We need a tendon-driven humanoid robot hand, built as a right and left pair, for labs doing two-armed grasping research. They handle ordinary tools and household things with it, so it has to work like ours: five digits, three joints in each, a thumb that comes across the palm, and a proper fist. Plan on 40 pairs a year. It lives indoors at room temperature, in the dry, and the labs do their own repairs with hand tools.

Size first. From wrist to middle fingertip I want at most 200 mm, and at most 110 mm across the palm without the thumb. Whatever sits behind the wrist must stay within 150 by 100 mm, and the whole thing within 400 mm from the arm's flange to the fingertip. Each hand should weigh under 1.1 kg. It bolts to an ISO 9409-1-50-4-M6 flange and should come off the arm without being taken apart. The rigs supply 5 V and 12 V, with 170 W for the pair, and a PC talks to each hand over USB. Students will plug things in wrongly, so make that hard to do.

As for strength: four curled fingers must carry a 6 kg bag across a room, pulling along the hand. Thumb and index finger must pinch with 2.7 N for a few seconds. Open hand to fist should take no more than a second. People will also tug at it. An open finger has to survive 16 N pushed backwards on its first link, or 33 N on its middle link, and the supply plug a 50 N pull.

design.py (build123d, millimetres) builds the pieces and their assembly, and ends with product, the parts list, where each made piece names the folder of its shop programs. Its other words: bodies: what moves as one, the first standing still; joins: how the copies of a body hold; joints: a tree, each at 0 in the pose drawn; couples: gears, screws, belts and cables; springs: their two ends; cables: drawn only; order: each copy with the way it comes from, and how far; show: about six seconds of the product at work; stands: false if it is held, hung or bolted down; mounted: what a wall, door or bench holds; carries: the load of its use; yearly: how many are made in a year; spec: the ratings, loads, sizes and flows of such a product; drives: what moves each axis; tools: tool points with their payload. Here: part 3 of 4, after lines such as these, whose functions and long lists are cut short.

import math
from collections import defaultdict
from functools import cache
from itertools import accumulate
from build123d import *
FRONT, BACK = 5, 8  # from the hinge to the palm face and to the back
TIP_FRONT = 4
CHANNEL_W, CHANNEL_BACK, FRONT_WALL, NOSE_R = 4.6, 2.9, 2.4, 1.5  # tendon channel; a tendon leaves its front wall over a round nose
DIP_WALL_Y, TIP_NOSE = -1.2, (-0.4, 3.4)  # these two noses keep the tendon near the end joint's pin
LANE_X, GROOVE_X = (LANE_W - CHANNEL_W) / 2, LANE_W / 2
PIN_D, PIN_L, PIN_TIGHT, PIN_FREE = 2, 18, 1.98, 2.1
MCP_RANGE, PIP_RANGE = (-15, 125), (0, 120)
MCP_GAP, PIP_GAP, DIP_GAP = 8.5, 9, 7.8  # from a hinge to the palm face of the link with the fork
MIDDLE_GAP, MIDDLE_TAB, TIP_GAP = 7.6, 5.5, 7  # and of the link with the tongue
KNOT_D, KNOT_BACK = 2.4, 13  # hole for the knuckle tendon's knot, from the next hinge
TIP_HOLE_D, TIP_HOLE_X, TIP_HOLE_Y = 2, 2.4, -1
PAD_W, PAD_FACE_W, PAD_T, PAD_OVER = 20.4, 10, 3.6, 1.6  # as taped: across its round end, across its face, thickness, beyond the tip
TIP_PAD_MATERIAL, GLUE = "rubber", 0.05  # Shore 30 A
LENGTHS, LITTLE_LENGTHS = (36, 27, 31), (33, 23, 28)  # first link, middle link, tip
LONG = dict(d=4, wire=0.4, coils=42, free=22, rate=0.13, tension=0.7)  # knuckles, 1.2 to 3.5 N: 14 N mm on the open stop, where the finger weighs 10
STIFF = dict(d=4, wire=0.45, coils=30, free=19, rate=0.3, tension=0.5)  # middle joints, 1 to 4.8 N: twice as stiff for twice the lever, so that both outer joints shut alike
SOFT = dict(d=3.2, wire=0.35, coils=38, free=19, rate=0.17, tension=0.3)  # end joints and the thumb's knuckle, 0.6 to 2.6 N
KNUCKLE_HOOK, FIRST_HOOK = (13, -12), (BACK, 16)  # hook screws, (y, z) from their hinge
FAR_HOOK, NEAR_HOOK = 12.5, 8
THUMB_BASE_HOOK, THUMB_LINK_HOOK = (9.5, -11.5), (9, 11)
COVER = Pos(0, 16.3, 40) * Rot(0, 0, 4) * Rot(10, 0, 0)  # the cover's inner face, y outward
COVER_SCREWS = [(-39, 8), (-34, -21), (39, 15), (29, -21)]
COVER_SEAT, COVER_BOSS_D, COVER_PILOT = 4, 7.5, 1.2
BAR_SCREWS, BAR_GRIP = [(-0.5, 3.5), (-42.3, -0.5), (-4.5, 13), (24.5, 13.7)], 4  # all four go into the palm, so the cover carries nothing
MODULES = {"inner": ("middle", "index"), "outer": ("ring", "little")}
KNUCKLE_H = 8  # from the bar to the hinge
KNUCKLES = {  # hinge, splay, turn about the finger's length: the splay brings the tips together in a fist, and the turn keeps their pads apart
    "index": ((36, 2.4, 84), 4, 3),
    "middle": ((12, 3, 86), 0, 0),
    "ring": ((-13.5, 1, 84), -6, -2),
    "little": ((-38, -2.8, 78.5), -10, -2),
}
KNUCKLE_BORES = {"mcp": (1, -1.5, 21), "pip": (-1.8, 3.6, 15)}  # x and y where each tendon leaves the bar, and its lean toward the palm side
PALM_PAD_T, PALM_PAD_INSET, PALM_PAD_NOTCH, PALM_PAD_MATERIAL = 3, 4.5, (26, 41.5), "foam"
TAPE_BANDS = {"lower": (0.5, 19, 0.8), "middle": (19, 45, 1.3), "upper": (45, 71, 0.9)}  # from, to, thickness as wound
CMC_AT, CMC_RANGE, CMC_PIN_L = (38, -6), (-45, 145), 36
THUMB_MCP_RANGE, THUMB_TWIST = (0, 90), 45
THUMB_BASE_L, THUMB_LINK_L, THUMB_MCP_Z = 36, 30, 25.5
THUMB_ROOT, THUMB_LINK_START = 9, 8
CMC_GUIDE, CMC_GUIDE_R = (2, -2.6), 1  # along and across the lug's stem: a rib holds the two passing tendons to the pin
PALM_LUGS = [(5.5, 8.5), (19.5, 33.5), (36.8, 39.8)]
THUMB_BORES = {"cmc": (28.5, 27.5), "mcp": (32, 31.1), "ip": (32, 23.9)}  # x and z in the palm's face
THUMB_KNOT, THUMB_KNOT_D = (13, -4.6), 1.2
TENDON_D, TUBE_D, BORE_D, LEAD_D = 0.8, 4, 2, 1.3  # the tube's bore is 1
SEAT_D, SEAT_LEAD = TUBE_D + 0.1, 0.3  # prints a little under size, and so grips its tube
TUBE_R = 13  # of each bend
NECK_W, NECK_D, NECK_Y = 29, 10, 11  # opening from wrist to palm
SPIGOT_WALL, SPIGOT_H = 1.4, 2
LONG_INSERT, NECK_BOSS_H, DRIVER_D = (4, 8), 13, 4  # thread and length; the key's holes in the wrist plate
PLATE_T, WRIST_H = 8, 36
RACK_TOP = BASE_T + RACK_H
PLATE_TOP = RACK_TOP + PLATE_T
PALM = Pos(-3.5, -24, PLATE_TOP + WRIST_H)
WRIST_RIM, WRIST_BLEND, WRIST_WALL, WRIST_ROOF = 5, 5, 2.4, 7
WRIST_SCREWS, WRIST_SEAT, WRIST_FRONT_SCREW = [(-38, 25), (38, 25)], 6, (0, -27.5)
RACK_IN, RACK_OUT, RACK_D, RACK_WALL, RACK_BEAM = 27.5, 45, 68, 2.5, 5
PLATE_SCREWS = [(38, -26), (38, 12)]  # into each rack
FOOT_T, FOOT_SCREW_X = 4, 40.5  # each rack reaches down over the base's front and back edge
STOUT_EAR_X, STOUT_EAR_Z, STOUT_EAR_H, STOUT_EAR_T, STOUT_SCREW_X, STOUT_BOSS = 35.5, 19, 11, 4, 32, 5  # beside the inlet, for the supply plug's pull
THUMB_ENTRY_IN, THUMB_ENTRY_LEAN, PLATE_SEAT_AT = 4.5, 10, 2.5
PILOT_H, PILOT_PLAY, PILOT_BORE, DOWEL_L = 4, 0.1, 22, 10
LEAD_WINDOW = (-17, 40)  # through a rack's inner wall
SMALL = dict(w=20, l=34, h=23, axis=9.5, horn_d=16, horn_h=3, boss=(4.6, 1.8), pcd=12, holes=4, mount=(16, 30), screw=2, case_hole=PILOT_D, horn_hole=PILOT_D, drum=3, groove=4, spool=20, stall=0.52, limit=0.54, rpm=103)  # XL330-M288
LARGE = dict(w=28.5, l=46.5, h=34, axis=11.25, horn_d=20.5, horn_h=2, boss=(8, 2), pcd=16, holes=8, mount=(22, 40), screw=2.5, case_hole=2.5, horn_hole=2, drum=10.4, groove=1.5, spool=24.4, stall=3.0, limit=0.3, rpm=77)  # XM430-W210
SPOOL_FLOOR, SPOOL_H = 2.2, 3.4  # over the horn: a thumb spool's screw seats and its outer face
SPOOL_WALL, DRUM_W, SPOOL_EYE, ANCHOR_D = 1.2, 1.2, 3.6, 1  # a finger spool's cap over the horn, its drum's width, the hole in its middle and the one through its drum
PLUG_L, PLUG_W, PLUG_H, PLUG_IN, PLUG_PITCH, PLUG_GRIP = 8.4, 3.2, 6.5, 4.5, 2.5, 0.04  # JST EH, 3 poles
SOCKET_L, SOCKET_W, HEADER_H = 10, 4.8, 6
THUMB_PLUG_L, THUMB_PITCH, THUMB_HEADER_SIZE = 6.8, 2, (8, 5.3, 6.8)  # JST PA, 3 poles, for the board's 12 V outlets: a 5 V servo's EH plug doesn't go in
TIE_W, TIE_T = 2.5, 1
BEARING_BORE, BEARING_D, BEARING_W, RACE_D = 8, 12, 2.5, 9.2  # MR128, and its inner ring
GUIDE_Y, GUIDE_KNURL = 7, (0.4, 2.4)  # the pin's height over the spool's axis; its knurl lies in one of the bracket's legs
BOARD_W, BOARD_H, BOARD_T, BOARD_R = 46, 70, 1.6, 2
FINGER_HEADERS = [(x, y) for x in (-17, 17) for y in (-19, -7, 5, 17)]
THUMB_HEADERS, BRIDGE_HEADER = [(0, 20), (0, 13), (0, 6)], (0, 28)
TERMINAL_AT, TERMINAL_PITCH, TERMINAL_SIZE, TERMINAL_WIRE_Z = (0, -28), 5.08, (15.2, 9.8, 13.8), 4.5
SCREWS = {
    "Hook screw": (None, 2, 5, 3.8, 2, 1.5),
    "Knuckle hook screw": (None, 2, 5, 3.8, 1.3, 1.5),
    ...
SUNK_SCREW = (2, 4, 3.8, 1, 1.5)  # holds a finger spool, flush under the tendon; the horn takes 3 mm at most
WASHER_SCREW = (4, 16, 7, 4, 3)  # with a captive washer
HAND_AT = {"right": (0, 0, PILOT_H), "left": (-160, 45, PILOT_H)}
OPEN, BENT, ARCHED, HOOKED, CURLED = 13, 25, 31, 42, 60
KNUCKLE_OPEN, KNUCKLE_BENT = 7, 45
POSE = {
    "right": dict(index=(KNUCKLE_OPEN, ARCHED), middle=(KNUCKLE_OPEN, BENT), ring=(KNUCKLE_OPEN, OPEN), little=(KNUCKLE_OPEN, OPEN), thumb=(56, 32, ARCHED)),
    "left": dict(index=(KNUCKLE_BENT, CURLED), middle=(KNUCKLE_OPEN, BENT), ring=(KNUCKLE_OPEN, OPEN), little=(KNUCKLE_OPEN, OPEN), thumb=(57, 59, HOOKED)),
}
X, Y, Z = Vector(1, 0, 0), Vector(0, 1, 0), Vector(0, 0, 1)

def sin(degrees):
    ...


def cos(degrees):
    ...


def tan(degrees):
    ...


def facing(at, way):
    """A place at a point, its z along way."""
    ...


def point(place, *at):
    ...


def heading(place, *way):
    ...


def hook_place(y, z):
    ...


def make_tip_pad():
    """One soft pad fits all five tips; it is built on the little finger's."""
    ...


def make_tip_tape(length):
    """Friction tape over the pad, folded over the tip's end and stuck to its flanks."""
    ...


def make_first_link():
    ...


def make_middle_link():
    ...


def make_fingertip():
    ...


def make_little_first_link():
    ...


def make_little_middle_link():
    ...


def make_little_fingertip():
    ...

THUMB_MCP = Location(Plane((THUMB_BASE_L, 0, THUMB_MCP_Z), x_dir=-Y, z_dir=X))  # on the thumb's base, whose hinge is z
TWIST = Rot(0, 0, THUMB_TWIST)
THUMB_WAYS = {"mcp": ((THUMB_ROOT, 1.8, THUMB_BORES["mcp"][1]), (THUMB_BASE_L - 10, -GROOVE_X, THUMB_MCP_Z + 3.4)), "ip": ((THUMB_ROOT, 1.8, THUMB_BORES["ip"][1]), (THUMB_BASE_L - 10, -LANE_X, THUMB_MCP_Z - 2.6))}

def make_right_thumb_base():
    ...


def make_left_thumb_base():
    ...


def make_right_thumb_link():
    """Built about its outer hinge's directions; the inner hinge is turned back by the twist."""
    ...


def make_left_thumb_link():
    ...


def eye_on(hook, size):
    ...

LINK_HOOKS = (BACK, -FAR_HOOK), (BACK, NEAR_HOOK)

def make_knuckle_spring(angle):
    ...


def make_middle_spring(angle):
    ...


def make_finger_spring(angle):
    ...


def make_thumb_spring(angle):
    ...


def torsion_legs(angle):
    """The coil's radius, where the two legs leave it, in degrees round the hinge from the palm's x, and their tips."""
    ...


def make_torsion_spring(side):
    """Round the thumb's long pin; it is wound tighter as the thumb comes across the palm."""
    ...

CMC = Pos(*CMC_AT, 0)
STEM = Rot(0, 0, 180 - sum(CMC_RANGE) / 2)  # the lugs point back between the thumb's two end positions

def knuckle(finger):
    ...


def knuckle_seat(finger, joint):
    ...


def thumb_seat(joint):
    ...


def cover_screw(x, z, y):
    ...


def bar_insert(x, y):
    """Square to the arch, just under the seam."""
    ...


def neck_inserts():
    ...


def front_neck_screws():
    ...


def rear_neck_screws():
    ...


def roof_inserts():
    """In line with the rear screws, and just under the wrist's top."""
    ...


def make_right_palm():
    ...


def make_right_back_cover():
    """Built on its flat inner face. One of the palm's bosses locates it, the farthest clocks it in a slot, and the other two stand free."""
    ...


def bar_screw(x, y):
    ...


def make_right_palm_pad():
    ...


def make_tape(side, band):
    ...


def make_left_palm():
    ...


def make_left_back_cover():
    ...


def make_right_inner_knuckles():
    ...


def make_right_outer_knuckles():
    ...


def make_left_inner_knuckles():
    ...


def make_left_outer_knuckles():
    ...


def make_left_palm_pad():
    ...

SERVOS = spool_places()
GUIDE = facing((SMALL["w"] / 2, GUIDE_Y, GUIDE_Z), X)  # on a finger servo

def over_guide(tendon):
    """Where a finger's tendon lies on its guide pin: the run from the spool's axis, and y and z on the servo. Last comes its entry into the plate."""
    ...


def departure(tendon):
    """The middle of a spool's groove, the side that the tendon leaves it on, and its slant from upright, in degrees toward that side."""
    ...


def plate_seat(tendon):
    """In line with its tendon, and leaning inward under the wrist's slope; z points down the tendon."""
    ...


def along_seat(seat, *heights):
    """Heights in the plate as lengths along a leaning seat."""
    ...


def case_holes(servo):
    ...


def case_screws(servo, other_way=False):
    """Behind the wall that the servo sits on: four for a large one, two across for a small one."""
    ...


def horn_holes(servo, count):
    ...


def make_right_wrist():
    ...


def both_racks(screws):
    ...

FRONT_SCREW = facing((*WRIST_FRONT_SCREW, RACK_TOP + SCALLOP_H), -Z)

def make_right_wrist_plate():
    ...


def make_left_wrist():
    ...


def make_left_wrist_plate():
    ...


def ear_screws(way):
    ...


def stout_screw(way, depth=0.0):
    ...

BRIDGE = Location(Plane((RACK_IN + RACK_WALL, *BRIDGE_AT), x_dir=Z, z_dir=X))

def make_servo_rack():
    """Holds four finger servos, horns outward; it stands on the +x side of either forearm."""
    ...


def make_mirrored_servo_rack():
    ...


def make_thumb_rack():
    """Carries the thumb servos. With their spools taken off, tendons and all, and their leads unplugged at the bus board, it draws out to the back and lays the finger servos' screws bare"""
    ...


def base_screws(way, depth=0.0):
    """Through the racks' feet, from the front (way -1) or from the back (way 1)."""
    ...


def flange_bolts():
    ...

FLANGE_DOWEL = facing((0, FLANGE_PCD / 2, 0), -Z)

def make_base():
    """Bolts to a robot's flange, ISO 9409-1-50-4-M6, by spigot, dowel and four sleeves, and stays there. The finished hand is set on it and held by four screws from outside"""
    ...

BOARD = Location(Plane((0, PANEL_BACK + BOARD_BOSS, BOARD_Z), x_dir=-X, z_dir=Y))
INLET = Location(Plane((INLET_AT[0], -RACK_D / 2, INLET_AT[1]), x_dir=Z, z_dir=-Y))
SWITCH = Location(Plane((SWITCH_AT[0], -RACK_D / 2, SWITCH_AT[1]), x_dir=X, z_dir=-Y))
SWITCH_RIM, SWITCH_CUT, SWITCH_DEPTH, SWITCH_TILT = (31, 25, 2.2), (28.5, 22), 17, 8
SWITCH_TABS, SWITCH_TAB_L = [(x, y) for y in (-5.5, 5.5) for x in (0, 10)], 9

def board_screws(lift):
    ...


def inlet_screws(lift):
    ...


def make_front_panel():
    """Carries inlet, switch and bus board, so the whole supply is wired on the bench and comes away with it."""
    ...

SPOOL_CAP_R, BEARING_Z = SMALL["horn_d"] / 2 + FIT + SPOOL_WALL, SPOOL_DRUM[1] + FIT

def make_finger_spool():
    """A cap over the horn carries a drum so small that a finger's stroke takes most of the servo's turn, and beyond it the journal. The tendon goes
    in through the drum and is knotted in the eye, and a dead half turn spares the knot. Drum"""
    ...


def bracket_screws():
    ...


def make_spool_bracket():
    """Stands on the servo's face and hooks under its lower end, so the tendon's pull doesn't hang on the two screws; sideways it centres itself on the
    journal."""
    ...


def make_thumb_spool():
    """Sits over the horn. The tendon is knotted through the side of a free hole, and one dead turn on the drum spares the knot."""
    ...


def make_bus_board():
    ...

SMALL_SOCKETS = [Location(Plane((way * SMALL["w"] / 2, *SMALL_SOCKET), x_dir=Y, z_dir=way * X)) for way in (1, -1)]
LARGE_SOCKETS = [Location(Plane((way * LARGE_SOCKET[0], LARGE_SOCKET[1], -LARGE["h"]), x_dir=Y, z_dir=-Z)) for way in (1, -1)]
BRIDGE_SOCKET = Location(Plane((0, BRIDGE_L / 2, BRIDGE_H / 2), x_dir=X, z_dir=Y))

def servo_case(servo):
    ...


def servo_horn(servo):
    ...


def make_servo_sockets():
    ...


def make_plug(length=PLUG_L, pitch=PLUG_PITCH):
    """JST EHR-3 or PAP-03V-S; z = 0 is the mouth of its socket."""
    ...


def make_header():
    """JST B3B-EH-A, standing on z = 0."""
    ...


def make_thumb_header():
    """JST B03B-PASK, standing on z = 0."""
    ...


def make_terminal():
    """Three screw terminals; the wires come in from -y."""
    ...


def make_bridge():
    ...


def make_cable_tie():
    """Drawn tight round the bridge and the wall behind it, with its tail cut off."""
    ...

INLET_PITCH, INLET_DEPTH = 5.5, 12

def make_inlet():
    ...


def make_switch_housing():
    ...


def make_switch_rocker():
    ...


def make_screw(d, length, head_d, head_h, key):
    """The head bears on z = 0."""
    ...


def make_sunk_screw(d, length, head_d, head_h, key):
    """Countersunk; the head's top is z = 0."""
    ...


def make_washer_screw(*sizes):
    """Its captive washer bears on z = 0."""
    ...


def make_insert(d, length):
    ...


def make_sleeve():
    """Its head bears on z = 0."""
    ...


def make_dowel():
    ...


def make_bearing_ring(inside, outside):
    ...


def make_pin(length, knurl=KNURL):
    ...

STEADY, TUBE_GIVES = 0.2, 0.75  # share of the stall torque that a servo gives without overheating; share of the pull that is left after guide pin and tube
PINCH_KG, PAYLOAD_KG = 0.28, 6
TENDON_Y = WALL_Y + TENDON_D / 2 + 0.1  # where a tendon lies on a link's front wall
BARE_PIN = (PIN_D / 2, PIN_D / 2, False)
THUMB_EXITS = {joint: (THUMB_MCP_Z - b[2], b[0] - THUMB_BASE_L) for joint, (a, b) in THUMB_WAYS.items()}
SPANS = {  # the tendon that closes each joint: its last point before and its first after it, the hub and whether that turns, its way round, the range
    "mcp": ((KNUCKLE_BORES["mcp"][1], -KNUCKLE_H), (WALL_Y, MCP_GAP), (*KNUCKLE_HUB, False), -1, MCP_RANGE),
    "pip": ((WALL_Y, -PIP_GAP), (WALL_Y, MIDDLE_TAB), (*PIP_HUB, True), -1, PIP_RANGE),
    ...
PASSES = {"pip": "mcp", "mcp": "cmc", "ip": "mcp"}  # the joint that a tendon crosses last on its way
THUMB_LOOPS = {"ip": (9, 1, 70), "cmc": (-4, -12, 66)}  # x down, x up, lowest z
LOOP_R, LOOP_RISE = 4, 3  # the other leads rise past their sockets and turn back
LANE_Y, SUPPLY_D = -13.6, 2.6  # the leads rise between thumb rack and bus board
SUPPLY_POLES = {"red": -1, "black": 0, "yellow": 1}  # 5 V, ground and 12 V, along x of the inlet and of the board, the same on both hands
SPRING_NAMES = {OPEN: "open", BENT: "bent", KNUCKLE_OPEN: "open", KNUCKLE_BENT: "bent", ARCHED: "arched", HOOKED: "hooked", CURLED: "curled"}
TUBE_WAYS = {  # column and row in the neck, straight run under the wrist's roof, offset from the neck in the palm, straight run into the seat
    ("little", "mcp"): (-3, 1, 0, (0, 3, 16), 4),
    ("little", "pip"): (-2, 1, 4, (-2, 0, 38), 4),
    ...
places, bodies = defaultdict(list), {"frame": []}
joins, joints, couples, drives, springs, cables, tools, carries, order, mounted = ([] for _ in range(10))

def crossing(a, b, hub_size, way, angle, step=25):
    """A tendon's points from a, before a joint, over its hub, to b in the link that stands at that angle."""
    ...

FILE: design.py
def lever(joint, ends=None):
    """A tendon's stroke for each radian between two angles, or over the joint's whole range."""
    *span, whole = SPANS[joint]
    ends = ends or whole
    opened, shut = (sum(map(math.dist, line, line[1:])) for line in (crossing(*span, end, 2) for end in ends))
    return abs(opened - shut) / math.radians(abs(ends[1] - ends[0]))


def chord(way, to):
    """Across a tube's bend from one direction to another."""
    return (way + to) * TUBE_R * tan(way.get_angle(to) / 2)


def two_bends(a, way_a, b, way_b):
    """A tube's stops and directions from a to b: a bend, a straight run and a bend."""
    run = (b - a).normalized()
    for _ in range(30):
        run = (4 * run + (b - chord(run, way_b) - a - chord(way_a, run)).normalized()).normalized()
    half_a, half_b = (way_a + run).normalized(), (run + way_b).normalized()
    return [(a + chord(way_a, to), to) for to in (way_a, half_a, run)] + [(b - chord(way, way_b), way) for way in (run, half_b, way_b)]

class Hand:
    """All is given as for the right hand; for the left one each place is mirrored."""

    def __init__(self, side):
        self.side, self.own, self.sign = side, side.capitalize(), 1 if side == "right" else -1
        self.steps, self.open_groups = order, []
        self.link, self.spool, self.tendon_start, self.tendon_end = {}, {}, {}, {}

    def way(self, v):
        return [round(c, 4) + 0.0 for c in (self.sign * v.X, v.Y, v.Z)]

    def axis(self, v):
        return [self.sign * c for c in self.way(v)]

    def spot(self, p):
        return [round(a + b, 4) for a, b in zip(HAND_AT[self.side], self.way(p))]

    def body(self, name):
        return f"{self.side} {name}" if name else "frame"

    def place(self, piece, at, body=None):
        x, z = heading(at, 1, 0, 0), heading(at, 0, 0, 1)
        places[piece].append(Pos(HAND_AT[self.side]) * Location(Plane((self.sign * at.position.X, at.position.Y, at.position.Z), x_dir=(x.X, self.sign * x.Y, self.sign * x.Z), z_dir=(self.sign * z.X, z.Y, z.Z))))
        copy = f"{piece}-{len(places[piece])}"
        bodies.setdefault(self.body(body), []).append(copy)
        return copy

    def step(self, copies, way=None, travel=0, **more):
        self.steps.append({"put": copies, **({"from": self.way(way.normalized()), "travel": travel} if way else {}), **more})

    def put(self, piece, at, way=None, travel=0, body=None, join=None, **more):
        copy = self.place(piece, at, body)
        self.step([copy], way, travel, **more)
        if join:
            joins.append([copy, *join])
        return copy

    def fasten(self, piece, spots, body=None, into=None, travel=14):
        """Screws or inserts that go in side by side, each down its own z."""
        copies = [self.place(piece, at, body) for at in spots]
        self.step(copies, heading(spots[0], 0, 0, 1), travel)
        joins.extend([copy, into, "press"] for copy in copies if into)
        return copies

    def begin(self, name):
        self.open_groups.append((f"{self.side} {name}", self.steps))
        self.steps = []

    def end(self):
        name, outer = self.open_groups.pop()
        order.append({"group": name, "steps": self.steps})
        self.steps = outer
        return ["@" + name]

    def hinge(self, name, on, at, axis, span=None, angle=0, **more):
        joints.append({"name": self.body(name), "type": "hinge", "on": self.body(on), "moves": self.body(name), "at": self.spot(at), "axis": self.axis(axis), **({"range": [end - angle for end in span]} if span else {}), **more})

    def uncurl(self, finger):
        """A curled finger is straightened before its knuckle, or the thumb before it, makes a full sweep."""
        curl = POSE[self.side][finger][1]
        return {"after": {self.body(f"{finger} pip"): -curl}} if curl >= CURLED else {}

    def cable(self, d, finish, stops):
        """Stops are (body, point) or (body, point, direction); without a direction the longer stretch beside it leads."""
        through = []
        for k, (body, p, *given) in enumerate(stops):
            way = given[0] if given else sum((b[1] - a[1] for a, b in zip(stops[max(k - 1, 0) : k + 1], stops[max(k, 1) : k + 2])), Vector())
            through.append([self.body(body), self.spot(p), self.way(way.normalized())])
        cables.append({"d": d, "finish": finish, "through": through})

    # ---- fingers and thumb

    def pin(self, at, fork_copy, body, way=1):
        self.put("Hinge pin", at * facing(way * X * PIN_L / 2, -way * X), heading(at, way, 0, 0), PIN_L, body, (fork_copy, "press"))

    def spring(self, piece, size, at, hooks, angle, before, after, screw="Hook screw"):
        """Hooks a spring over the back of the joint at that place."""
        ends = at, at * Rot(angle, 0, 0)
        copy = self.put(piece, at, heading(at * Rot(angle / 2, 0, 0), 0, 1, 0), 15, before)
        springs.append({"copy": copy, **{key: [self.body(body), self.spot(point(end, 0, *eye_on(hook, size)))] for key, body, end, hook in zip(("from", "to"), (before, after), ends, hooks)}})
        for kind, body, end, hook in zip((screw, "Hook screw"), (before, after), ends, hooks):
            self.fasten(kind, [end * hook_place(hook[0] + size["wire"] + 0.04, hook[1])], body, travel=6)

    def over_hub(self, at, span, angle, before, after, x=0.0):
        *fixed, moved = crossing(*span[:4], angle)
        return [(before, point(at, x, *p)) for p in fixed] + [(after, point(at, x, *moved))]

    def knot(self, at, hole, edge, body):
        """Out through the hole in a link's palm face, and round that wall's far edge."""
        inside, outside = TENDON_Y, -FRONT - 0.5
        return [(body, point(at, 0, *p)) for p in ((inside, hole - 3.5), (inside, hole - 1), (inside - 1, hole - 0.2), (outside + 0.2, hole + 0.1), (outside, hole + 1.5), (outside, edge - 0.2), (outside + 1, edge + 0.8))]

    def tip(self, at, angle, length, name, before, fork_copy, little):
        """The fingertip on the hinge at that place; gives the last stretch of its tendon."""
        link, span = at * Rot(angle, 0, 0), SPANS.get(name, SPANS["dip"])
        copy = self.link[name] = self.put("Little fingertip" if little else "Fingertip", link, heading(link, 0, 0, 1), 15, name)
        self.pin(at, fork_copy, before)
        pad = self.put("Tip pad", link * Pos(0, 0, length - LITTLE_LENGTHS[2]), heading(link, 0, -1, 0.3), 20, name, (copy, "glue"))
        self.put("Little tip tape" if little else "Tip tape", link, body=name, join=(pad, "glue"), in_place="wound")
        self.spring(f"Finger spring {SPRING_NAMES[angle]}", SOFT, link * Rot(0, 180, 0), LINK_HOOKS, angle, name, before)
        self.hinge(name, before, at.position, heading(at, 1, 0, 0), PIP_RANGE, angle)
        if name in ("index dip", "thumb ip"):
            tools.append({"on": copy, "at": self.spot(point(link, 0, -TIP_FRONT - PAD_T, length - 8)), "payload_kg": PINCH_KG})
        on_walls = (before, point(at, 0, span[0][0] + 0.5, -DIP_GAP - NOSE_R)), *[(name, point(link, 0, TIP_NOSE[0] + 0.5, z)) for z in (TIP_NOSE[1] + NOSE_R, TIP_GAP)]
        inside = [(0, FAR_HOOK + 3), (TIP_HOLE_X - 0.2, length - 6.5), (TIP_HOLE_X, length - 2.6), (TIP_HOLE_X - 1, length - 1.3), (1 - TIP_HOLE_X, length - 1.3)]
        return [on_walls[0], *self.over_hub(at, span, angle, before, name), *on_walls[1:]] + [(name, point(link, x, TIP_HOLE_Y, z)) for x, z in inside]

    def finger(self, finger):
        little = finger == "little"
        first, middle, tip = LITTLE_LENGTHS if little else LENGTHS
        lift, curl = POSE[self.side][finger]
        mcp, pip, dip = (f"{finger} {joint}" for joint in ("mcp", "pip", "dip"))
        root = PALM * knuckle(finger)
        one = root * Rot(lift, 0, 0)
        knee = one * Pos(0, 0, first)
        two = knee * Rot(curl, 0, 0)
        self.begin(f"{finger} finger")
        self.link[mcp] = self.put("Little first link" if little else "First link", one, body=mcp)
        self.link[pip] = self.put("Little middle link" if little else "Middle link", two, heading(two, 0, 0, 1), 15, pip)
        self.pin(knee, self.link[mcp], mcp)
        self.spring(f"Middle spring {SPRING_NAMES[curl]}", STIFF, knee, LINK_HOOKS, curl, mcp, pip)
        self.hinge(mcp, None, root.position, heading(root, 1, 0, 0), MCP_RANGE, lift, **self.uncurl(finger))
        self.hinge(pip, mcp, knee.position, heading(knee, 1, 0, 0), PIP_RANGE, curl)
        last = self.tip(two * Pos(0, 0, middle), curl, tip, dip, pip, self.link[pip], little)
        self.step(self.end(), heading(one, 0, 0, 1), 20)
        self.pin(root, self.link[mcp], mcp, 1 if finger in ("index", "ring") else -1)
        self.spring(f"Knuckle spring {SPRING_NAMES[lift]}", LONG, root, (KNUCKLE_HOOK, FIRST_HOOK), lift, None, mcp, "Knuckle hook screw")
        # No gear ties the end joint to the middle one: tendon and springs share the travel about equally, and either goes
        # on closing when the other is stopped. Each has 120 degrees, but with both shut the tip lands on the first link at about 110
        couples.append({"follows": self.body(dip), "drive": self.body(pip), "ratio": 1, "cable": True})
        self.tendon_end[finger, "mcp"] = self.over_hub(root, SPANS["mcp"], lift, None, mcp, GROOVE_X) + [(mcp, point(one, GROOVE_X, TENDON_Y, MCP_GAP + NOSE_R))] + self.knot(one, first - KNOT_BACK, first - PIP_GAP, mcp)
        passing = self.over_hub(root, ((KNUCKLE_BORES["pip"][1], -KNUCKLE_H), (0, MCP_GAP), BARE_PIN, 1), lift, None, mcp, LANE_X)
        over_knee = [(mcp, point(knee, -0.5, TENDON_Y, -PIP_GAP - NOSE_R)), *self.over_hub(knee, SPANS["pip"], curl, mcp, pip), (pip, point(two, 0, TENDON_Y + 0.2, MIDDLE_TAB + NOSE_R))]
        self.tendon_end[finger, "pip"] = passing + over_knee + last

    def thumb(self, palm):
        swing, lift, curl = POSE[self.side]["thumb"]
        cmc, mcp, ip = (f"thumb {joint}" for joint in THUMB_BORES)
        hinge = PALM * CMC
        base = hinge * Rot(0, 0, -swing)
        knee = base * THUMB_MCP
        link = knee * Rot(lift, 0, 0) * TWIST
        self.begin("thumb")
        self.link[cmc] = self.put(f"{self.own} thumb base", base, body=cmc)
        coil = self.put(f"{self.own} torsion spring", hinge, turn={"at": self.spot(hinge.position), "axis": self.axis(-Z), "angle": 60}, path=[[0, 0, 8], self.way(heading(base, -25, 0, 0))])
        springs.append({"copy": coil, **{key: [self.body(body), self.spot(point(hinge, *tip))] for key, body, tip in zip(("from", "to"), (None, cmc), torsion_legs(swing)[3:])}})
        self.link[mcp] = self.put(f"{self.own} thumb link", link, heading(link, 0, 0, 1), 15, mcp)
        self.pin(knee, self.link[cmc], cmc)
        self.spring(f"{self.own} thumb spring", SOFT, knee, (THUMB_BASE_HOOK, THUMB_LINK_HOOK), lift, cmc, mcp)
        self.hinge(cmc, None, point(hinge, 0, 0, THUMB_MCP_Z), -Z, CMC_RANGE, swing, **self.uncurl("index"))
        self.hinge(mcp, cmc, knee.position, heading(knee, 1, 0, 0), THUMB_MCP_RANGE, lift)
        last = self.tip(link * Pos(0, 0, THUMB_LINK_L), curl, LENGTHS[2], ip, mcp, self.link[mcp], False)
        self.step(self.end(), heading(base, 1, 0, 0), 25)
        self.put("Thumb pin", hinge * facing((0, 0, (PALM_LUGS[0][0] + PALM_LUGS[2][1] + CMC_PIN_L) / 2), -Z), Z, CMC_PIN_L, join=(palm, "press"))
        guide = point(STEM, CMC_GUIDE[0], CMC_GUIDE[1] + CMC_GUIDE_R + TENDON_D / 2 + 0.1, 0)
        for joint, (x, z) in THUMB_BORES.items():
            span = SPANS[cmc][:4] if joint == "cmc" else ((guide.X, guide.Y), THUMB_WAYS[joint][0][:2], BARE_PIN, -1)
            *fixed, moved = crossing(*span, -swing)
            mouth = [] if joint == "cmc" else [(x - CMC_AT[0], -CMC_AT[1])]
            self.tendon_end["thumb", joint] = [(None, point(hinge, *p, z)) for p in mouth + fixed] + [(cmc, point(hinge, *moved, z))]
        self.tendon_end["thumb", "cmc"] += [(cmc, point(base, THUMB_KNOT[0] + 1, THUMB_KNOT[1], THUMB_BORES["cmc"][1]))]
        self.tendon_end["thumb", "mcp"] += self.over_hub(knee, SPANS[mcp], lift, cmc, mcp, GROOVE_X) + [(mcp, point(link, -1, -1.6, THUMB_LINK_HOOK[1]))] + self.knot(link, THUMB_LINK_L - KNOT_BACK + 1, THUMB_LINK_L - DIP_GAP, mcp)
        self.tendon_end["thumb", "ip"] += self.over_hub(knee, (THUMB_EXITS["ip"], (0.8, THUMB_LINK_START), BARE_PIN, 1), lift, cmc, mcp, LANE_X) + last

    # ---- palm and wrist

    def palm(self):
        self.begin("hand")
        palm = self.put(f"{self.own} palm", PALM)
        for p in BAR_SCREWS:
            self.fasten("Insert M2.5", [PALM * bar_insert(*p)], into=palm)
        self.fasten("Insert M2.5", [PALM * cover_screw(x, z, COVER_PILOT) for x, z in COVER_SCREWS], into=palm)
        self.fasten("Long insert M4", [PALM * at for at in neck_inserts()], into=palm)
        self.begin("wrist")
        wrist = self.put(f"{self.own} wrist", Location())
        self.fasten("Long insert M4", [facing((*WRIST_FRONT_SCREW, PLATE_TOP), -Z)], into=wrist)
        self.fasten("Long insert M4", roof_inserts(), into=wrist)
        self.step(self.end(), -Z, 10)
        self.fasten("Washer screw", front_neck_screws(), travel=50)
        self.fasten("Washer screw", rear_neck_screws(), travel=50)
        self.pad = self.put(f"{self.own} palm pad", PALM, -Y, 20, join=(palm, "glue"))
        self.thumb(palm)
        for half, fingers in MODULES.items():
            self.begin(f"{half} knuckle module")
            self.put(f"{self.own} {half} knuckles", PALM)
            self.finger(fingers[0])
            self.step(self.end(), Z, 20)
        for p in BAR_SCREWS:
            self.fasten("Knuckle screw", [PALM * bar_screw(*p)])
        for fingers in MODULES.values():
            self.finger(fingers[1])
        # The payload is a hook grip's, and holds only for a pull along the hand: a strap lies in the crook of the four middle joints, and the
        # knuckles rest on their open stops, in line with it. Each tendon then holds (14.7 N x 10 mm + 22 N mm of spring) / 6 mm = 28 N.
        # The servo pulls 31 N for good, and the tube's friction helps it to hold; lifting the load takes a quarter of its stall torque.
        hook = [self.link[f"{finger} pip"] for finger in KNUCKLES]
        carries.append({"on": hook, "newtons": round(PAYLOAD_KG * 9.81), "way": [0, 0, 1]})
        tools.append({"on": palm, "at": self.spot(point(PALM * knuckle("middle"), 0, -2 * FRONT, LENGTHS[0])), "payload_kg": PAYLOAD_KG})
        return self.end()

    def cover(self):
        """Goes on once the tubes are seen to sit in their seats; then the palm is taped."""
        self.put(f"{self.own} back cover", PALM * COVER, path=[self.way(heading(COVER, 0, COVER_PILOT + 0.3, 0)), [0, 20, 0]])
        self.fasten("Cover screw", [PALM * cover_screw(x, z, COVER_SEAT) for x, z in COVER_SCREWS])
        for band in TAPE_BANDS:
            self.put(f"{self.own} {band} tape", PALM, join=(self.pad, "glue"), in_place="wound")

    # ---- forearm

    def servo(self, tendon):
        """A servo, screwed to its rack's wall, with its plug."""
        (at, entry), large = SERVOS[tendon], tendon[0] == "thumb"
        size, kind = (LARGE, "Thumb") if large else (SMALL, "Finger")
        out, body = heading(at, 0, 0, 1), " ".join(tendon) + " spool"
        case, horn = self.place(f"{kind} servo case", at), self.place(f"{kind} servo horn", at, body)
        socket = case if large else self.place("Finger servo sockets", at)
        self.step([case, horn] if large else [case, socket, horn], out, 40)
        self.fasten(f"{kind} servo screw", [at * screw for screw in case_screws(size, entry.X < 0)])
        mouth = at * (LARGE_SOCKETS[0] if large else SMALL_SOCKETS[entry.X < 0])
        self.put("Bus plug", mouth, join=(socket, "press"), path=[self.way(heading(mouth, 0, 0, 15))] if large else [self.way(heading(mouth, 0, 0, PLUG_IN + 0.2)), self.way(out * 30)])
        if large:  # an empty plug closes the spare socket, so that no finger lead picks up 12 V there; it and the lead's plug are bonded in
            self.put("Bus plug", at * LARGE_SOCKETS[1], heading(mouth, 0, 0, 1), 15, join=(socket, "press"))
        self.spool[tendon] = size, kind, body, case, horn, point(mouth, 0, 0, PLUG_H - PLUG_IN)

    def bracket(self, at, body):
        """Bearing and guide pin are pressed in on the bench; the bracket then slides over the spool's journal, with the tendon laid over the pin."""
        out, seat = heading(at, 0, 0, 1), at * Pos(0, 0, BEARING_Z)
        self.begin(f"{body} bracket")
        bracket = self.put("Spool bracket", at)
        outer, inner = self.place("Spool bearing outer ring", seat), self.place("Spool bearing inner ring", seat, body)
        self.step([outer, inner], -out, 15)
        joins.append([outer, bracket, "press"])
        self.put("Guide pin", at * GUIDE * Rot(180, 0, 0), heading(at, 1, 0, 0), SMALL["w"], join=(bracket, "press"))
        self.step(self.end(), out, 15)
        self.fasten("Finger servo screw", [at * screw for screw in bracket_screws()])

    def wind(self, tendon):
        """The spool on its horn, and what the servo then gives at the joint."""
        (at, entry), (size, kind, body, case, horn, plug) = SERVOS[tendon], self.spool[tendon]
        name, out, r = " ".join(tendon), heading(at, 0, 0, 1), size["drum"] + TENDON_D / 2
        self.put(f"{kind} spool", at, out, 10, body)
        self.fasten(f"{kind} spool screw", [at * Pos(x, y, size["horn_h"] + (SPOOL_FLOOR if size is LARGE else SPOOL_WALL)) for x, y in horn_holes(size, 4)[self.sign < 0 :: 2]], body)
        if size is SMALL:
            self.bracket(at, body)
        centre, beside, slant = departure(tendon)
        self.hinge(body, None, at.position, Z.cross(beside))
        digit, joint = tendon
        span = name if size is LARGE else joint
        ratio = (lever(span) + (lever("dip") if joint == "pip" else 0)) / r  # the shared tendon pays out for two joints
        # The ratio is the mean over the range. The controller also adds about 1.5 mm of line for each radian of each joint that the tendon
        couples.append({"follows": self.body(body), "drive": self.body(name), "ratio": round(ratio, 3), "cable": True})
        stall, passed = TUBE_GIVES * size["stall"] * lever(span, (0, 2)) / r, f"{digit} {PASSES.get(joint)}"
        drives.append({"joint": self.body(name), "by": [case, horn], "rated": round(STEADY * stall, 3), "peak": round(size["limit"] * stall, 3), "speed": round(6 * size["rpm"] / ratio), **({"with": self.body(passed)} if passed in self.link else {})})
        *turn, (_, leave, _) = [(body, centre + (beside * cos(t - slant) + Z * sin(t - slant)) * (r + 0.05), Z * cos(t - slant) - beside * sin(t - slant)) for t in range(-315, 1, 45)]
        guided = [point(at, 0, y, z) + beside * (r / cos(slant) + run * tan(slant)) for run, y, z in over_guide(tendon)[:-1]] if size is SMALL else []
        return turn + [(None, leave, (guided + [entry])[0] - leave), *[(None, p) for p in guided], (None, entry, entry - ([leave] + guided)[-1])]

    def finger_rack(self, way):
        tendons = [t for t, (at, entry) in SERVOS.items() if way * entry.X > RACK_OUT]
        self.begin(f"{'thumb' if way > 0 else 'little finger'} side rack")
        rack = self.put("Servo rack" if way == self.sign else "Mirrored servo rack", Location())
        self.fasten("Insert M3", [Pos(way * x, y, RACK_TOP) for x, y in PLATE_SCREWS], into=rack)
        self.fasten("Insert M3", [stout_screw(way, STOUT_EAR_T)], into=rack)
        for tendon in tendons:
            self.servo(tendon)
        for tendon in tendons:
            self.tendon_start[tendon] = self.wind(tendon)
        if way > 0:
            bridge = self.put("Bridge", BRIDGE, X, 20)
            tie = self.put("Cable tie", BRIDGE * Rot(0, 0, 90 - 90 * self.sign), join=(bridge, "tie"), in_place="tied")
            joins.append([tie, rack, "tie"])
            self.put("Bus plug", BRIDGE * BRIDGE_SOCKET, join=(bridge, "press"), path=[[0, -PLUG_IN - 0.5, 0], self.way(X * 20)])
        self.step(self.end(), -Z, 10)

    def thumb_rack(self):
        self.begin("thumb rack")
        self.put("Thumb rack", Location())
        for joint in THUMB_BORES:
            self.servo(("thumb", joint))
            self.tendon_start["thumb", joint] = self.wind(("thumb", joint))
        self.step(self.end(), Y, 50)
        self.fasten("Panel screw", ear_screws(1))

    def panel(self):
        """The same on both hands, wires and all: nothing on it is mirrored."""
        sign, self.sign = self.sign, 1
        top = BOARD * Pos(0, 0, BOARD_T)
        self.begin("bus board")
        board = self.put("Bus board", BOARD)
        self.put("Supply terminal", top * Pos(*TERMINAL_AT, 0), Y, 15, join=(board, "solder"))
        for kind, spots, high in (("Thumb", THUMB_HEADERS, THUMB_HEADER_SIZE[2]), ("Bus", (*FINGER_HEADERS, BRIDGE_HEADER), HEADER_H)):
            seats = [top * Pos(x, y, 0) * Rot(0, 0, 90 if x else 0) for x, y in spots]
            headers = [self.place(f"{kind} header", at) for at in seats]
            self.step(headers, Y, 15)
            joins.extend([header, board, "solder"] for header in headers)
            plugs = self.fasten(f"{kind} plug", [at * Pos(0, 0, high) for at in seats])
            joins.extend([plug, header, "press"] for plug, header in zip(plugs, headers))
        hub_board = self.end()
        self.begin("front panel")
        panel = self.put("Front panel", Location())
        self.step(hub_board, Y, 15)
        self.fasten("Mounting screw", board_screws(BOARD_T))
        pivot = SWITCH * Pos(0, 0, SWITCH_RIM[2] / 2)
        housing, rocker = self.place("Power switch", SWITCH), self.place("Power switch rocker", pivot * Rot(0, SWITCH_TILT, 0), "power switch")
        self.step([housing, rocker], -Y, 30)
        joins.append([housing, panel, "snap"])
        self.hinge("power switch", None, pivot.position, heading(pivot, 0, -1, 0), (0, 2 * SWITCH_TILT), holds_by=[housing, rocker])
        self.put("Supply inlet", INLET, -Y, 15)
        self.fasten("Mounting screw", inlet_screws(2))
        self.supply_wires()
        self.sign = sign
        return self.end()

    def base(self):
        self.begin("base")
        base = self.put("Base", Location())
        mounted.append(base)
        self.fasten("Flange sleeve", flange_bolts(), into=base)
        self.put("Flange dowel", FLANGE_DOWEL * Pos(0, 0, PILOT_H - DOWEL_L), -Z, DOWEL_L, join=(base, "press"))
        for way in (1, -1):
            self.fasten("Insert M3", base_screws(way, FOOT_T + GLUE), into=base)
        return self.end()

    def build(self):
        hand, panel, base = self.palm(), self.panel(), self.base()
        self.begin("arm")
        plate = self.put(f"{self.own} wrist plate", Location())
        self.fasten("Insert M4", [Pos(x, y, PLATE_TOP) for x, y in WRIST_SCREWS], into=plate)
        self.finger_rack(1)
        self.finger_rack(-1)
        self.fasten("Frame screw", [Pos(x, y, RACK_TOP + 4) for x, y in both_racks(PLATE_SCREWS)])
        self.thumb_rack()
        self.step(hand, Z, 20)
        self.fasten("Wrist screw", [Pos(x, y, PLATE_TOP + WRIST_SEAT) for x, y in WRIST_SCREWS], travel=20)
        self.fasten("Washer screw", [FRONT_SCREW], travel=145)
        self.cover()
        self.step(panel, -Y, 35)
        self.fasten("Panel screw", ear_screws(-1))
        self.fasten("Frame screw", [stout_screw(way) for way in (1, -1)])
        self.step(base, -Z, 15)
        for way in (1, -1):
            self.fasten("Frame screw", base_screws(way))
        self.step(self.end(), *((Z, 20) if self.sign < 0 else ()))
        self.string()
        self.wire_up()

    # ---- tendons, tubes and leads

    def string(self):
        for tendon, (column, row, drop, offset, straight) in TUBE_WAYS.items():
            start, neck = plate_seat(tendon), PALM * Pos(SEAT_D * column, NECK_Y + SEAT_D / 2 * row, 0)
            end = PALM * (thumb_seat(tendon[1]) if tendon[0] == "thumb" else knuckle_seat(*tendon))
            up, on = heading(start, 0, 0, -1), heading(end, 0, 0, 1)
            in_wrist = two_bends(start.position + up * along_seat(start, PLATE_T - PLATE_SEAT_AT - 1)[0], up, point(neck, 0, 0, 2 - WRIST_ROOF - drop), Z)
            in_palm = two_bends(point(neck, *offset), Z, point(end, 0, 0, -straight), on)
            stops = [(start.position + up * 0.2, up), *in_wrist, (point(neck, 0, 0, SPIGOT_H), Z), *in_palm, (point(end, 0, 0, -0.2), on)]
            tube = [(None, *stop) for stop in stops]
            self.cable(TUBE_D, "white plastic", tube)
            self.cable(TENDON_D, "#d8489a plastic", self.tendon_start[tendon] + tube + self.tendon_end[tendon])

    def lead(self, stops):
        """Three wires side by side. Stops are (point, direction, step from wire to wire)."""
        for n in (-1, 0, 1):
            self.cable(LEAD_D, "black rubber", [(None, p + beside * n, way) for p, way, beside in stops])

    def loop(self, x, inward, socket):
        """A lead's last stops: up past its socket, over and back down."""
        beside, top = -Y * (LEAD_D + 0.05), socket.Z + LOOP_RISE
        return [(Vector(x, LANE_Y, top), Z, beside), (Vector(x + inward / 2, LANE_Y, top + LOOP_R), X * inward, beside), (Vector(x + inward, LANE_Y, top), -Z, beside)]

    def supply_wires(self):
        """Inlet to switch to terminal for each rail; ground goes straight to the terminal."""
        for colour, k in SUPPLY_POLES.items():
            pole = point(INLET, k * INLET_PITCH, 0, -INLET_DEPTH)
            clamp = point(BOARD, TERMINAL_AT[0] + k * TERMINAL_PITCH, TERMINAL_AT[1] - TERMINAL_SIZE[1] / 2, BOARD_T + TERMINAL_WIRE_Z)
            if not k:
                self.cable(SUPPLY_D, "black rubber", [(None, pole, Y), (None, Vector(12, -13, 30), Vector(-1, 0, 1.5)), (None, Vector(4, -21, 41), Vector(-1, -0.6, 1)), (None, clamp, Z)])
                continue
            load, feed = (point(SWITCH, x, y, -SWITCH_DEPTH - SWITCH_TAB_L) for x, y in SWITCH_TABS if y * k > 0)
            self.cable(SUPPLY_D, f"{colour} rubber", [(None, pole, Y), (None, Vector(pole.X + 2, feed.Y, feed.Z), Y), (None, Vector((pole.X + feed.X) / 2 + 1, 0, feed.Z), -X), (None, feed, -Y)])
            start = load + Vector(-0.4 * k, -SWITCH_TAB_L / 2, 0)
            self.cable(SUPPLY_D, f"{colour} rubber", [(None, start, Vector(-k, 0, 1.5)), (None, start + Vector(-4.5 * k, 0, 9), Z), (None, clamp - Z * 4, Z), (None, clamp, Z)])

    def wire_up(self):
        (window_y, window_z), ribbon = LEAD_WINDOW, LEAD_D + 0.05
        plug_top = BOARD_T + HEADER_H + PLUG_H - PLUG_IN
        for way, fingers in ((1, MODULES["inner"]), (-1, MODULES["outer"])):
            tendons = [(finger, joint) for finger in fingers for joint in ("mcp", "pip")]
            for k, (tendon, header) in enumerate(zip(tendons, [h for h in FINGER_HEADERS if h[0] * way < 0])):
                plug, socket, out = self.spool[tendon][-1], point(BOARD, *header, plug_top), X * way * ribbon
                x, y, z, lane = way * (39.5 if tendon[1] == "mcp" else 33), plug.Y + (3.8 if k < 2 else 5), window_z - 3 + 2 * k, way * (19.4 + 1.5 * k)
                down = [(plug, Y, Z * PLUG_PITCH), (Vector(x, y, plug.Z - 7), -Z, out), (Vector(x, y, window_z + 6), -Z, out), (Vector(x + way, y - 6, z - 2), -Y, out)]
                up = [(Vector(way * (RACK_IN + 1), window_y, z - 1), -X * way, -Y * ribbon), (Vector(lane, LANE_Y, z + 6), Z, -Y * ribbon)]
                self.lead(down + up + self.loop(lane, way * (11 - abs(lane)), socket) + [(socket, -Y, -Z * PLUG_PITCH)])
        for joint, header in zip(("ip", "cmc", "mcp"), THUMB_HEADERS):
            plug, socket = self.spool["thumb", joint][-1], point(BOARD, *header, plug_top + THUMB_HEADER_SIZE[2] - HEADER_H)
            if joint in THUMB_LOOPS:
                down, up, z = THUMB_LOOPS[joint]
                between = [(Vector(x, LANE_Y + 1, high), way, Y * ribbon) for x, high, way in ((down, plug.Z - 9, -Z), (down, z + 4, -Z), ((down + up) / 2, z, -X), (up, z + 4, Z), (up, socket.Z - 9, Z))]
            else:
                between = [(Vector(plug.X - 5, LANE_Y + 3, plug.Z), -X, Z * ribbon), (Vector(-16, LANE_Y, plug.Z + 9), Z, -Y * ribbon), *self.loop(-16, 2 * LOOP_R, socket)]
            self.lead([(plug, -Y, X * PLUG_PITCH), *between, (socket, -Y, X * THUMB_PITCH)])
        plug, socket = point(BRIDGE * BRIDGE_SOCKET, 0, 0, PLUG_H - PLUG_IN), point(BOARD, *BRIDGE_HEADER, plug_top)
        rise = [(plug, -Y, Z * PLUG_PITCH), (plug + Vector(0, -6.5, 6), Z, Y * ribbon), (Vector(RACK_IN + 1, window_y - 4, window_z - 6), -X, Y * ribbon)]
        self.lead(rise + [(Vector(15, LANE_Y, window_z + 8), Z, X * ribbon), *self.loop(15, -2 * LOOP_R, socket), (socket, -Y, X * PLUG_PITCH)])


for side in HAND_AT:
    Hand(side).build()


def copies(piece, make, *sizes):
    shape = make(*sizes) if places[piece] else None
    return [at * shape for at in places[piece]]


if __name__ == "__main__":
    assembly = Compound(children=[
        *copies("First link", make_first_link),  # First link
        *copies("Middle link", make_middle_link),  # Middle link
        *copies("Fingertip", make_fingertip),  # Fingertip
        *copies("Tip pad", make_tip_pad),  # Tip pad
        *copies("Little first link", make_little_first_link),  # Little first link
        *copies("Little middle link", make_little_middle_link),  # Little middle link
        *copies("Little fingertip", make_little_fingertip),  # Little fingertip
        *copies("Tip tape", make_tip_tape, LENGTHS[2]),  # Tip tape
        *copies("Little tip tape", make_tip_tape, LITTLE_LENGTHS[2]),  # Little tip tape
        *copies("Right thumb base", make_right_thumb_base),  # Right thumb base
        *copies("Left thumb base", make_left_thumb_base),  # Left thumb base
        *copies("Right thumb link", make_right_thumb_link),  # Right thumb link
        *copies("Left thumb link", make_left_thumb_link),  # Left thumb link
        *copies("Right palm", make_right_palm),  # Right palm
        *copies("Left palm", make_left_palm),  # Left palm
        *copies("Right back cover", make_right_back_cover),  # Right back cover
        *copies("Left back cover", make_left_back_cover),  # Left back cover
        *copies("Right inner knuckles", make_right_inner_knuckles),  # Right inner knuckles
        *copies("Left inner knuckles", make_left_inner_knuckles),  # Left inner knuckles
        *copies("Right outer knuckles", make_right_outer_knuckles),  # Right outer knuckles
        *copies("Left outer knuckles", make_left_outer_knuckles),  # Left outer knuckles
        *copies("Right palm pad", make_right_palm_pad),  # Right palm pad
        *copies("Left palm pad", make_left_palm_pad),  # Left palm pad
        *copies("Right wrist", make_right_wrist),  # Right wrist
        *copies("Left wrist", make_left_wrist),  # Left wrist
        *copies("Right wrist plate", make_right_wrist_plate),  # Right wrist plate
        *copies("Left wrist plate", make_left_wrist_plate),  # Left wrist plate
        *copies("Servo rack", make_servo_rack),  # Servo rack
        *copies("Mirrored servo rack", make_mirrored_servo_rack),  # Mirrored servo rack
        *copies("Thumb rack", make_thumb_rack),  # Thumb rack

        *copies("Base", make_base),  # Base
        *copies("Front panel", make_front_panel),  # Front panel
        *copies("Finger spool", make_finger_spool),  # Finger spool
        *copies("Spool bracket", make_spool_bracket),  # Spool bracket
        *copies("Thumb spool", make_thumb_spool),  # Thumb spool
        *copies("Bus board", make_bus_board),  # Bus board
        *copies("Finger servo case", servo_case, SMALL),  # Finger servo case
        *copies("Finger servo sockets", make_servo_sockets),  # Finger servo sockets
        *copies("Finger servo horn", servo_horn, SMALL),  # Finger servo horn
        *copies("Thumb servo case", servo_case, LARGE),  # Thumb servo case
        *copies("Thumb servo horn", servo_horn, LARGE),  # Thumb servo horn
        *copies("Bridge", make_bridge),  # Bridge
        *copies("Cable tie", make_cable_tie),  # Cable tie
        *copies("Bus header", make_header),  # Bus header
        *copies("Bus plug", make_plug),  # Bus plug
        *copies("Thumb header", make_thumb_header),  # Thumb header
        *copies("Thumb plug", make_plug, THUMB_PLUG_L, THUMB_PITCH),  # Thumb plug
        *copies("Supply terminal", make_terminal),  # Supply terminal
        *copies("Supply inlet", make_inlet),  # Supply inlet
        *copies("Power switch", make_switch_housing),  # Power switch
        *copies("Power switch rocker", make_switch_rocker),  # Power switch rocker
        *copies("Knuckle spring open", make_knuckle_spring, KNUCKLE_OPEN),  # Knuckle spring open
        *copies("Knuckle spring bent", make_knuckle_spring, KNUCKLE_BENT),  # Knuckle spring bent
        *copies("Middle spring open", make_middle_spring, OPEN),  # Middle spring open
        *copies("Middle spring bent", make_middle_spring, BENT),  # Middle spring bent
        *copies("Middle spring arched", make_middle_spring, ARCHED),  # Middle spring arched
        *copies("Middle spring curled", make_middle_spring, CURLED),  # Middle spring curled
        *copies("Finger spring open", make_finger_spring, OPEN),  # Finger spring open
        *copies("Finger spring bent", make_finger_spring, BENT),  # Finger spring bent
        *copies("Finger spring arched", make_finger_spring, ARCHED),  # Finger spring arched
        *copies("Finger spring hooked", make_finger_spring, HOOKED),  # Finger spring hooked
        *copies("Finger spring curled", make_finger_spring, CURLED),  # Finger spring curled
        *copies("Right thumb spring", make_thumb_spring, POSE["right"]["thumb"][1]),  # Right thumb spring
        *copies("Right torsion spring", make_torsion_spring, "right"),  # Right torsion spring
        *copies("Right lower tape", make_tape, "right", "lower"),  # Right lower tape
        *copies("Right middle tape", make_tape, "right", "middle"),  # Right middle tape
        *copies("Right upper tape", make_tape, "right", "upper"),  # Right upper tape
        *copies("Left thumb spring", make_thumb_spring, POSE["left"]["thumb"][1]),  # Left thumb spring
        *copies("Left torsion spring", make_torsion_spring, "left"),  # Left torsion spring
        *copies("Left lower tape", make_tape, "left", "lower"),  # Left lower tape
        *copies("Left middle tape", make_tape, "left", "middle"),  # Left middle tape
        *copies("Left upper tape", make_tape, "left", "upper"),  # Left upper tape
        *copies("Hinge pin", make_pin, PIN_L),  # Hinge pin
        *copies("Thumb pin", make_pin, CMC_PIN_L),  # Thumb pin
        *copies("Guide pin", make_pin, SMALL["w"], GUIDE_KNURL),  # Guide pin
        *copies("Spool bearing inner ring", make_bearing_ring, BEARING_BORE, RACE_D),  # Spool bearing inner ring
        *copies("Spool bearing outer ring", make_bearing_ring, RACE_D + 0.06, BEARING_D),  # Spool bearing outer ring
        *copies("Flange dowel", make_dowel),  # Flange dowel
        *copies("Flange sleeve", make_sleeve),  # Flange sleeve
        *copies("Insert M2.5", make_insert, 2.5, 5),  # Insert M2.5
        *copies("Insert M3", make_insert, 3, 4),  # Insert M3
        *copies("Insert M4", make_insert, 4, 6),  # Insert M4
        *copies("Long insert M4", make_insert, *LONG_INSERT),  # Long insert M4
        *copies("Hook screw", make_screw, *SCREWS["Hook screw"][1:]),  # Hook screw
        *copies("Knuckle hook screw", make_screw, *SCREWS["Knuckle hook screw"][1:]),  # Knuckle hook screw
        *copies("Mounting screw", make_screw, *SCREWS["Mounting screw"][1:]),  # Mounting screw
        *copies("Panel screw", make_screw, *SCREWS["Panel screw"][1:]),  # Panel screw
        *copies("Finger servo screw", make_screw, *SCREWS["Finger servo screw"][1:]),  # Finger servo screw
        *copies("Finger spool screw", make_sunk_screw, *SUNK_SCREW),  # Finger spool screw
        *copies("Thumb spool screw", make_screw, *SCREWS["Thumb spool screw"][1:]),  # Thumb spool screw
        *copies("Knuckle screw", make_screw, *SCREWS["Knuckle screw"][1:]),  # Knuckle screw
        *copies("Thumb servo screw", make_screw, *SCREWS["Thumb servo screw"][1:]),  # Thumb servo screw
        *copies("Cover screw", make_screw, *SCREWS["Cover screw"][1:]),  # Cover screw
        *copies("Frame screw", make_screw, *SCREWS["Frame screw"][1:]),  # Frame screw
        *copies("Washer screw", make_washer_screw, *WASHER_SCREW),  # Washer screw
        *copies("Wrist screw", make_screw, *SCREWS["Wrist screw"][1:]),  # Wrist screw
    ])  # fmt: skip

# ======== The product ========

BLACK, RUBBERY = "#25272b plastic", "#17191f rubber"
BRIGHT_SCREWS = dict.fromkeys(("Cover screw", "Knuckle hook screw"), "brass") | dict.fromkeys(("Wrist screw", "Thumb spool screw"), "zinc steel")


def made(*names, material="PLA", finish=BLACK):
    return {name: {"folder": name.lower().replace(" ", "_"), "material": material, "finish": finish} for name in names}


def both(*names):
    return [f"{side.capitalize()} {name}" for name in names for side in HAND_AT]


def tapped(d, pitch, spots, z0, z1):
    return [{"male": False, "d": d, "pitch": pitch, "from": [x, y, z0], "to": [x, y, z1]} for x, y in spots]


def shank(d, pitch, z0, z1):
    return [{"male": True, "d": d, "pitch": pitch, "from": [0, 0, z0], "to": [0, 0, z1]}]


def screw_entry(standard, d, length, *head):
    if standard:
        return {"bought": f"{standard} M{d}x{length}"}
    return {"bought": f"thread-forming socket head screw M{d} x {length}", "material": "steel", "finish": "blackened steel", "grams": round(0.1 + 0.02 * length, 2), "threads": shank(d, -0.4, 0, -length)}


def steel_spring(name, grams):
    return {"bought": name, "material": "spring steel", "finish": "nickel", "grams": grams, "flexible": True}


def coil_grams(d, wire_d, coils):
    return round(0.0194 * (d - wire_d) * wire_d**2 * (coils + 2), 2)


def extension_spring(size, where):
    name = "extension spring {d} x {wire} x {free}, {coils} coils, {rate} N/mm, initial tension {tension} N".format(**size)
    return steel_spring(f"{name} ({where})", coil_grams(size["d"], size["wire"], size["coils"]))


def knurled_pin(length):
    return {"bought": f"hardened and ground dowel {PIN_D} x {length}, knurled at one end", "material": "steel", "finish": "steel", "grams": round(0.0247 * length, 2)}


def posed(seconds, **angles):
    """A step of the show."""
    move = {}
    for side, stands in POSE.items():
        for digit, drawn in stands.items():
            names = THUMB_BORES if digit == "thumb" else ("mcp", "pip")
            move |= {f"{side} {digit} {joint}": to - start for joint, to, start in zip(names, angles.get(side, {}).get(digit, drawn), drawn)}
    return {"move": move, "seconds": seconds}


FLAT = dict.fromkeys(KNUCKLES, (0, 0)) | {"thumb": (0, 5, 5)}
GRASP = dict.fromkeys(KNUCKLES, (35, 35)) | {"thumb": (60, 30, 40)}
FIST = FLAT | dict.fromkeys(KNUCKLES, (88, 75))
ODD = FLAT | dict.fromkeys(("index", "ring"), (85, 72))
EVEN = FLAT | dict.fromkeys(("middle", "little"), (85, 72))
ACROSS = FLAT | {"thumb": (125, 25, 20)}
PINCH = FLAT | {"index": (55, 38), "thumb": (78, 54, 15)}
XL330 = "Dynamixel XL330-M288-T servo, 5 V 1.5 A, 288.4:1, 0.52 N m, with encoder and driver"
XM430 = "Dynamixel XM430-W210-T servo, 12 V 2.3 A, 212.6:1, 3 N m, with encoder and driver"
MR128 = f"ball bearing MR128, {BEARING_BORE} x {BEARING_D} x {BEARING_W}, greased, 270 N static"
ROCKER = "KCD4 rocker switch, 2 poles, 16 A"

product = {
    "name": "Tendon-driven robot hands, right and left",
    "yearly": 40,
    "pieces": {
        **made("First link", "Middle link", "Fingertip", "Little first link", "Little middle link", "Little fingertip"),
        **made(*both("thumb base", "thumb link", "palm", "back cover", "inner knuckles", "outer knuckles", "wrist", "wrist plate")),
        **made("Servo rack", "Mirrored servo rack", "Thumb rack", "Base", "Front panel", "Finger spool", "Spool bracket", "Thumb spool"),
        **made("Tip pad", material=TIP_PAD_MATERIAL, finish=RUBBERY),
        **made(*both("palm pad"), material=PALM_PAD_MATERIAL, finish=RUBBERY),
        "Bus board": {"folder": "bus_board", "material": "FR4", "finish": "green plastic"},
        "Finger servo case": {"bought": XL330, "material": "PA6-GF30", "finish": "#303236 plastic", "grams": 16.5},
        "Finger servo sockets": {"bought": XL330, "material": "PA6", "finish": "white plastic", "grams": 0.5},
        "Finger servo horn": {"bought": XL330, "material": "PA6-GF30", "finish": "black plastic", "grams": 1},
        "Thumb servo case": {"bought": XM430, "material": "aluminium", "finish": "#303236 paint", "grams": 78, "threads": tapped(2.5, 0.45, case_holes(LARGE), -LARGE["h"], 6 - LARGE["h"])},
        "Thumb servo horn": {"bought": XM430, "material": "aluminium", "finish": "blackened steel", "grams": 4, "threads": tapped(2, 0.4, horn_holes(LARGE, LARGE["holes"]), LARGE["horn_h"], 0.2)},
        "Bridge": {"bought": "U2D2 USB to half-duplex TTL bridge, 5 V from USB", "material": "ABS", "finish": "dark grey plastic", "grams": 9},
        "Cable tie": {"bought": f"nylon cable tie, {TIE_W} mm wide, 80 N, closed round a box", "material": "pa66", "finish": "black plastic", "grams": 0.3},
        "Bus header": {"bought": "JST B3B-EH-A header, 3 poles, 3 A", "material": "PA6", "finish": "white plastic", "grams": 0.3},
        "Bus plug": {"bought": "JST EHR-3 keyed plug, 3 poles, 3 A", "material": "PA6", "finish": "white plastic", "grams": 0.3},
        "Thumb header": {"bought": "JST B03B-PASK header, 3 poles, 2 mm pitch, 3 A", "material": "PA6", "finish": "white plastic", "grams": 0.3},
        "Thumb plug": {"bought": "JST PAP-03V-S keyed plug, 3 poles, 2 mm pitch, 3 A", "material": "PA6", "finish": "white plastic", "grams": 0.3},
        "Supply terminal": {"bought": "screw terminal block MKDS 1,5/3-5,08, 3 poles, 17.5 A", "material": "PA6", "finish": "green plastic", "grams": 4},
        "Supply inlet": {"bought": "keyed panel plug, 3 poles, 30 A", "material": "PA6", "finish": "yellow plastic", "grams": 6},
        "Power switch": {"bought": ROCKER, "material": "pa66", "finish": "black plastic", "grams": 10.9},
        "Power switch rocker": {"bought": ROCKER, "material": "pa66", "finish": "black plastic", "grams": 3.6},
        **{f"Middle spring {bend}": extension_spring(STIFF, f"middle spring {bend}") for bend in ("open", "bent", "arched", "curled")},
        **{f"Knuckle spring {bend}": extension_spring(LONG, f"knuckle spring {bend}") for bend in ("open", "bent")},
        **{name: extension_spring(SOFT, name.lower()) for name in ("Finger spring open", "Finger spring bent", "Finger spring arched", "Finger spring hooked", "Finger spring curled", *both("thumb spring"))},
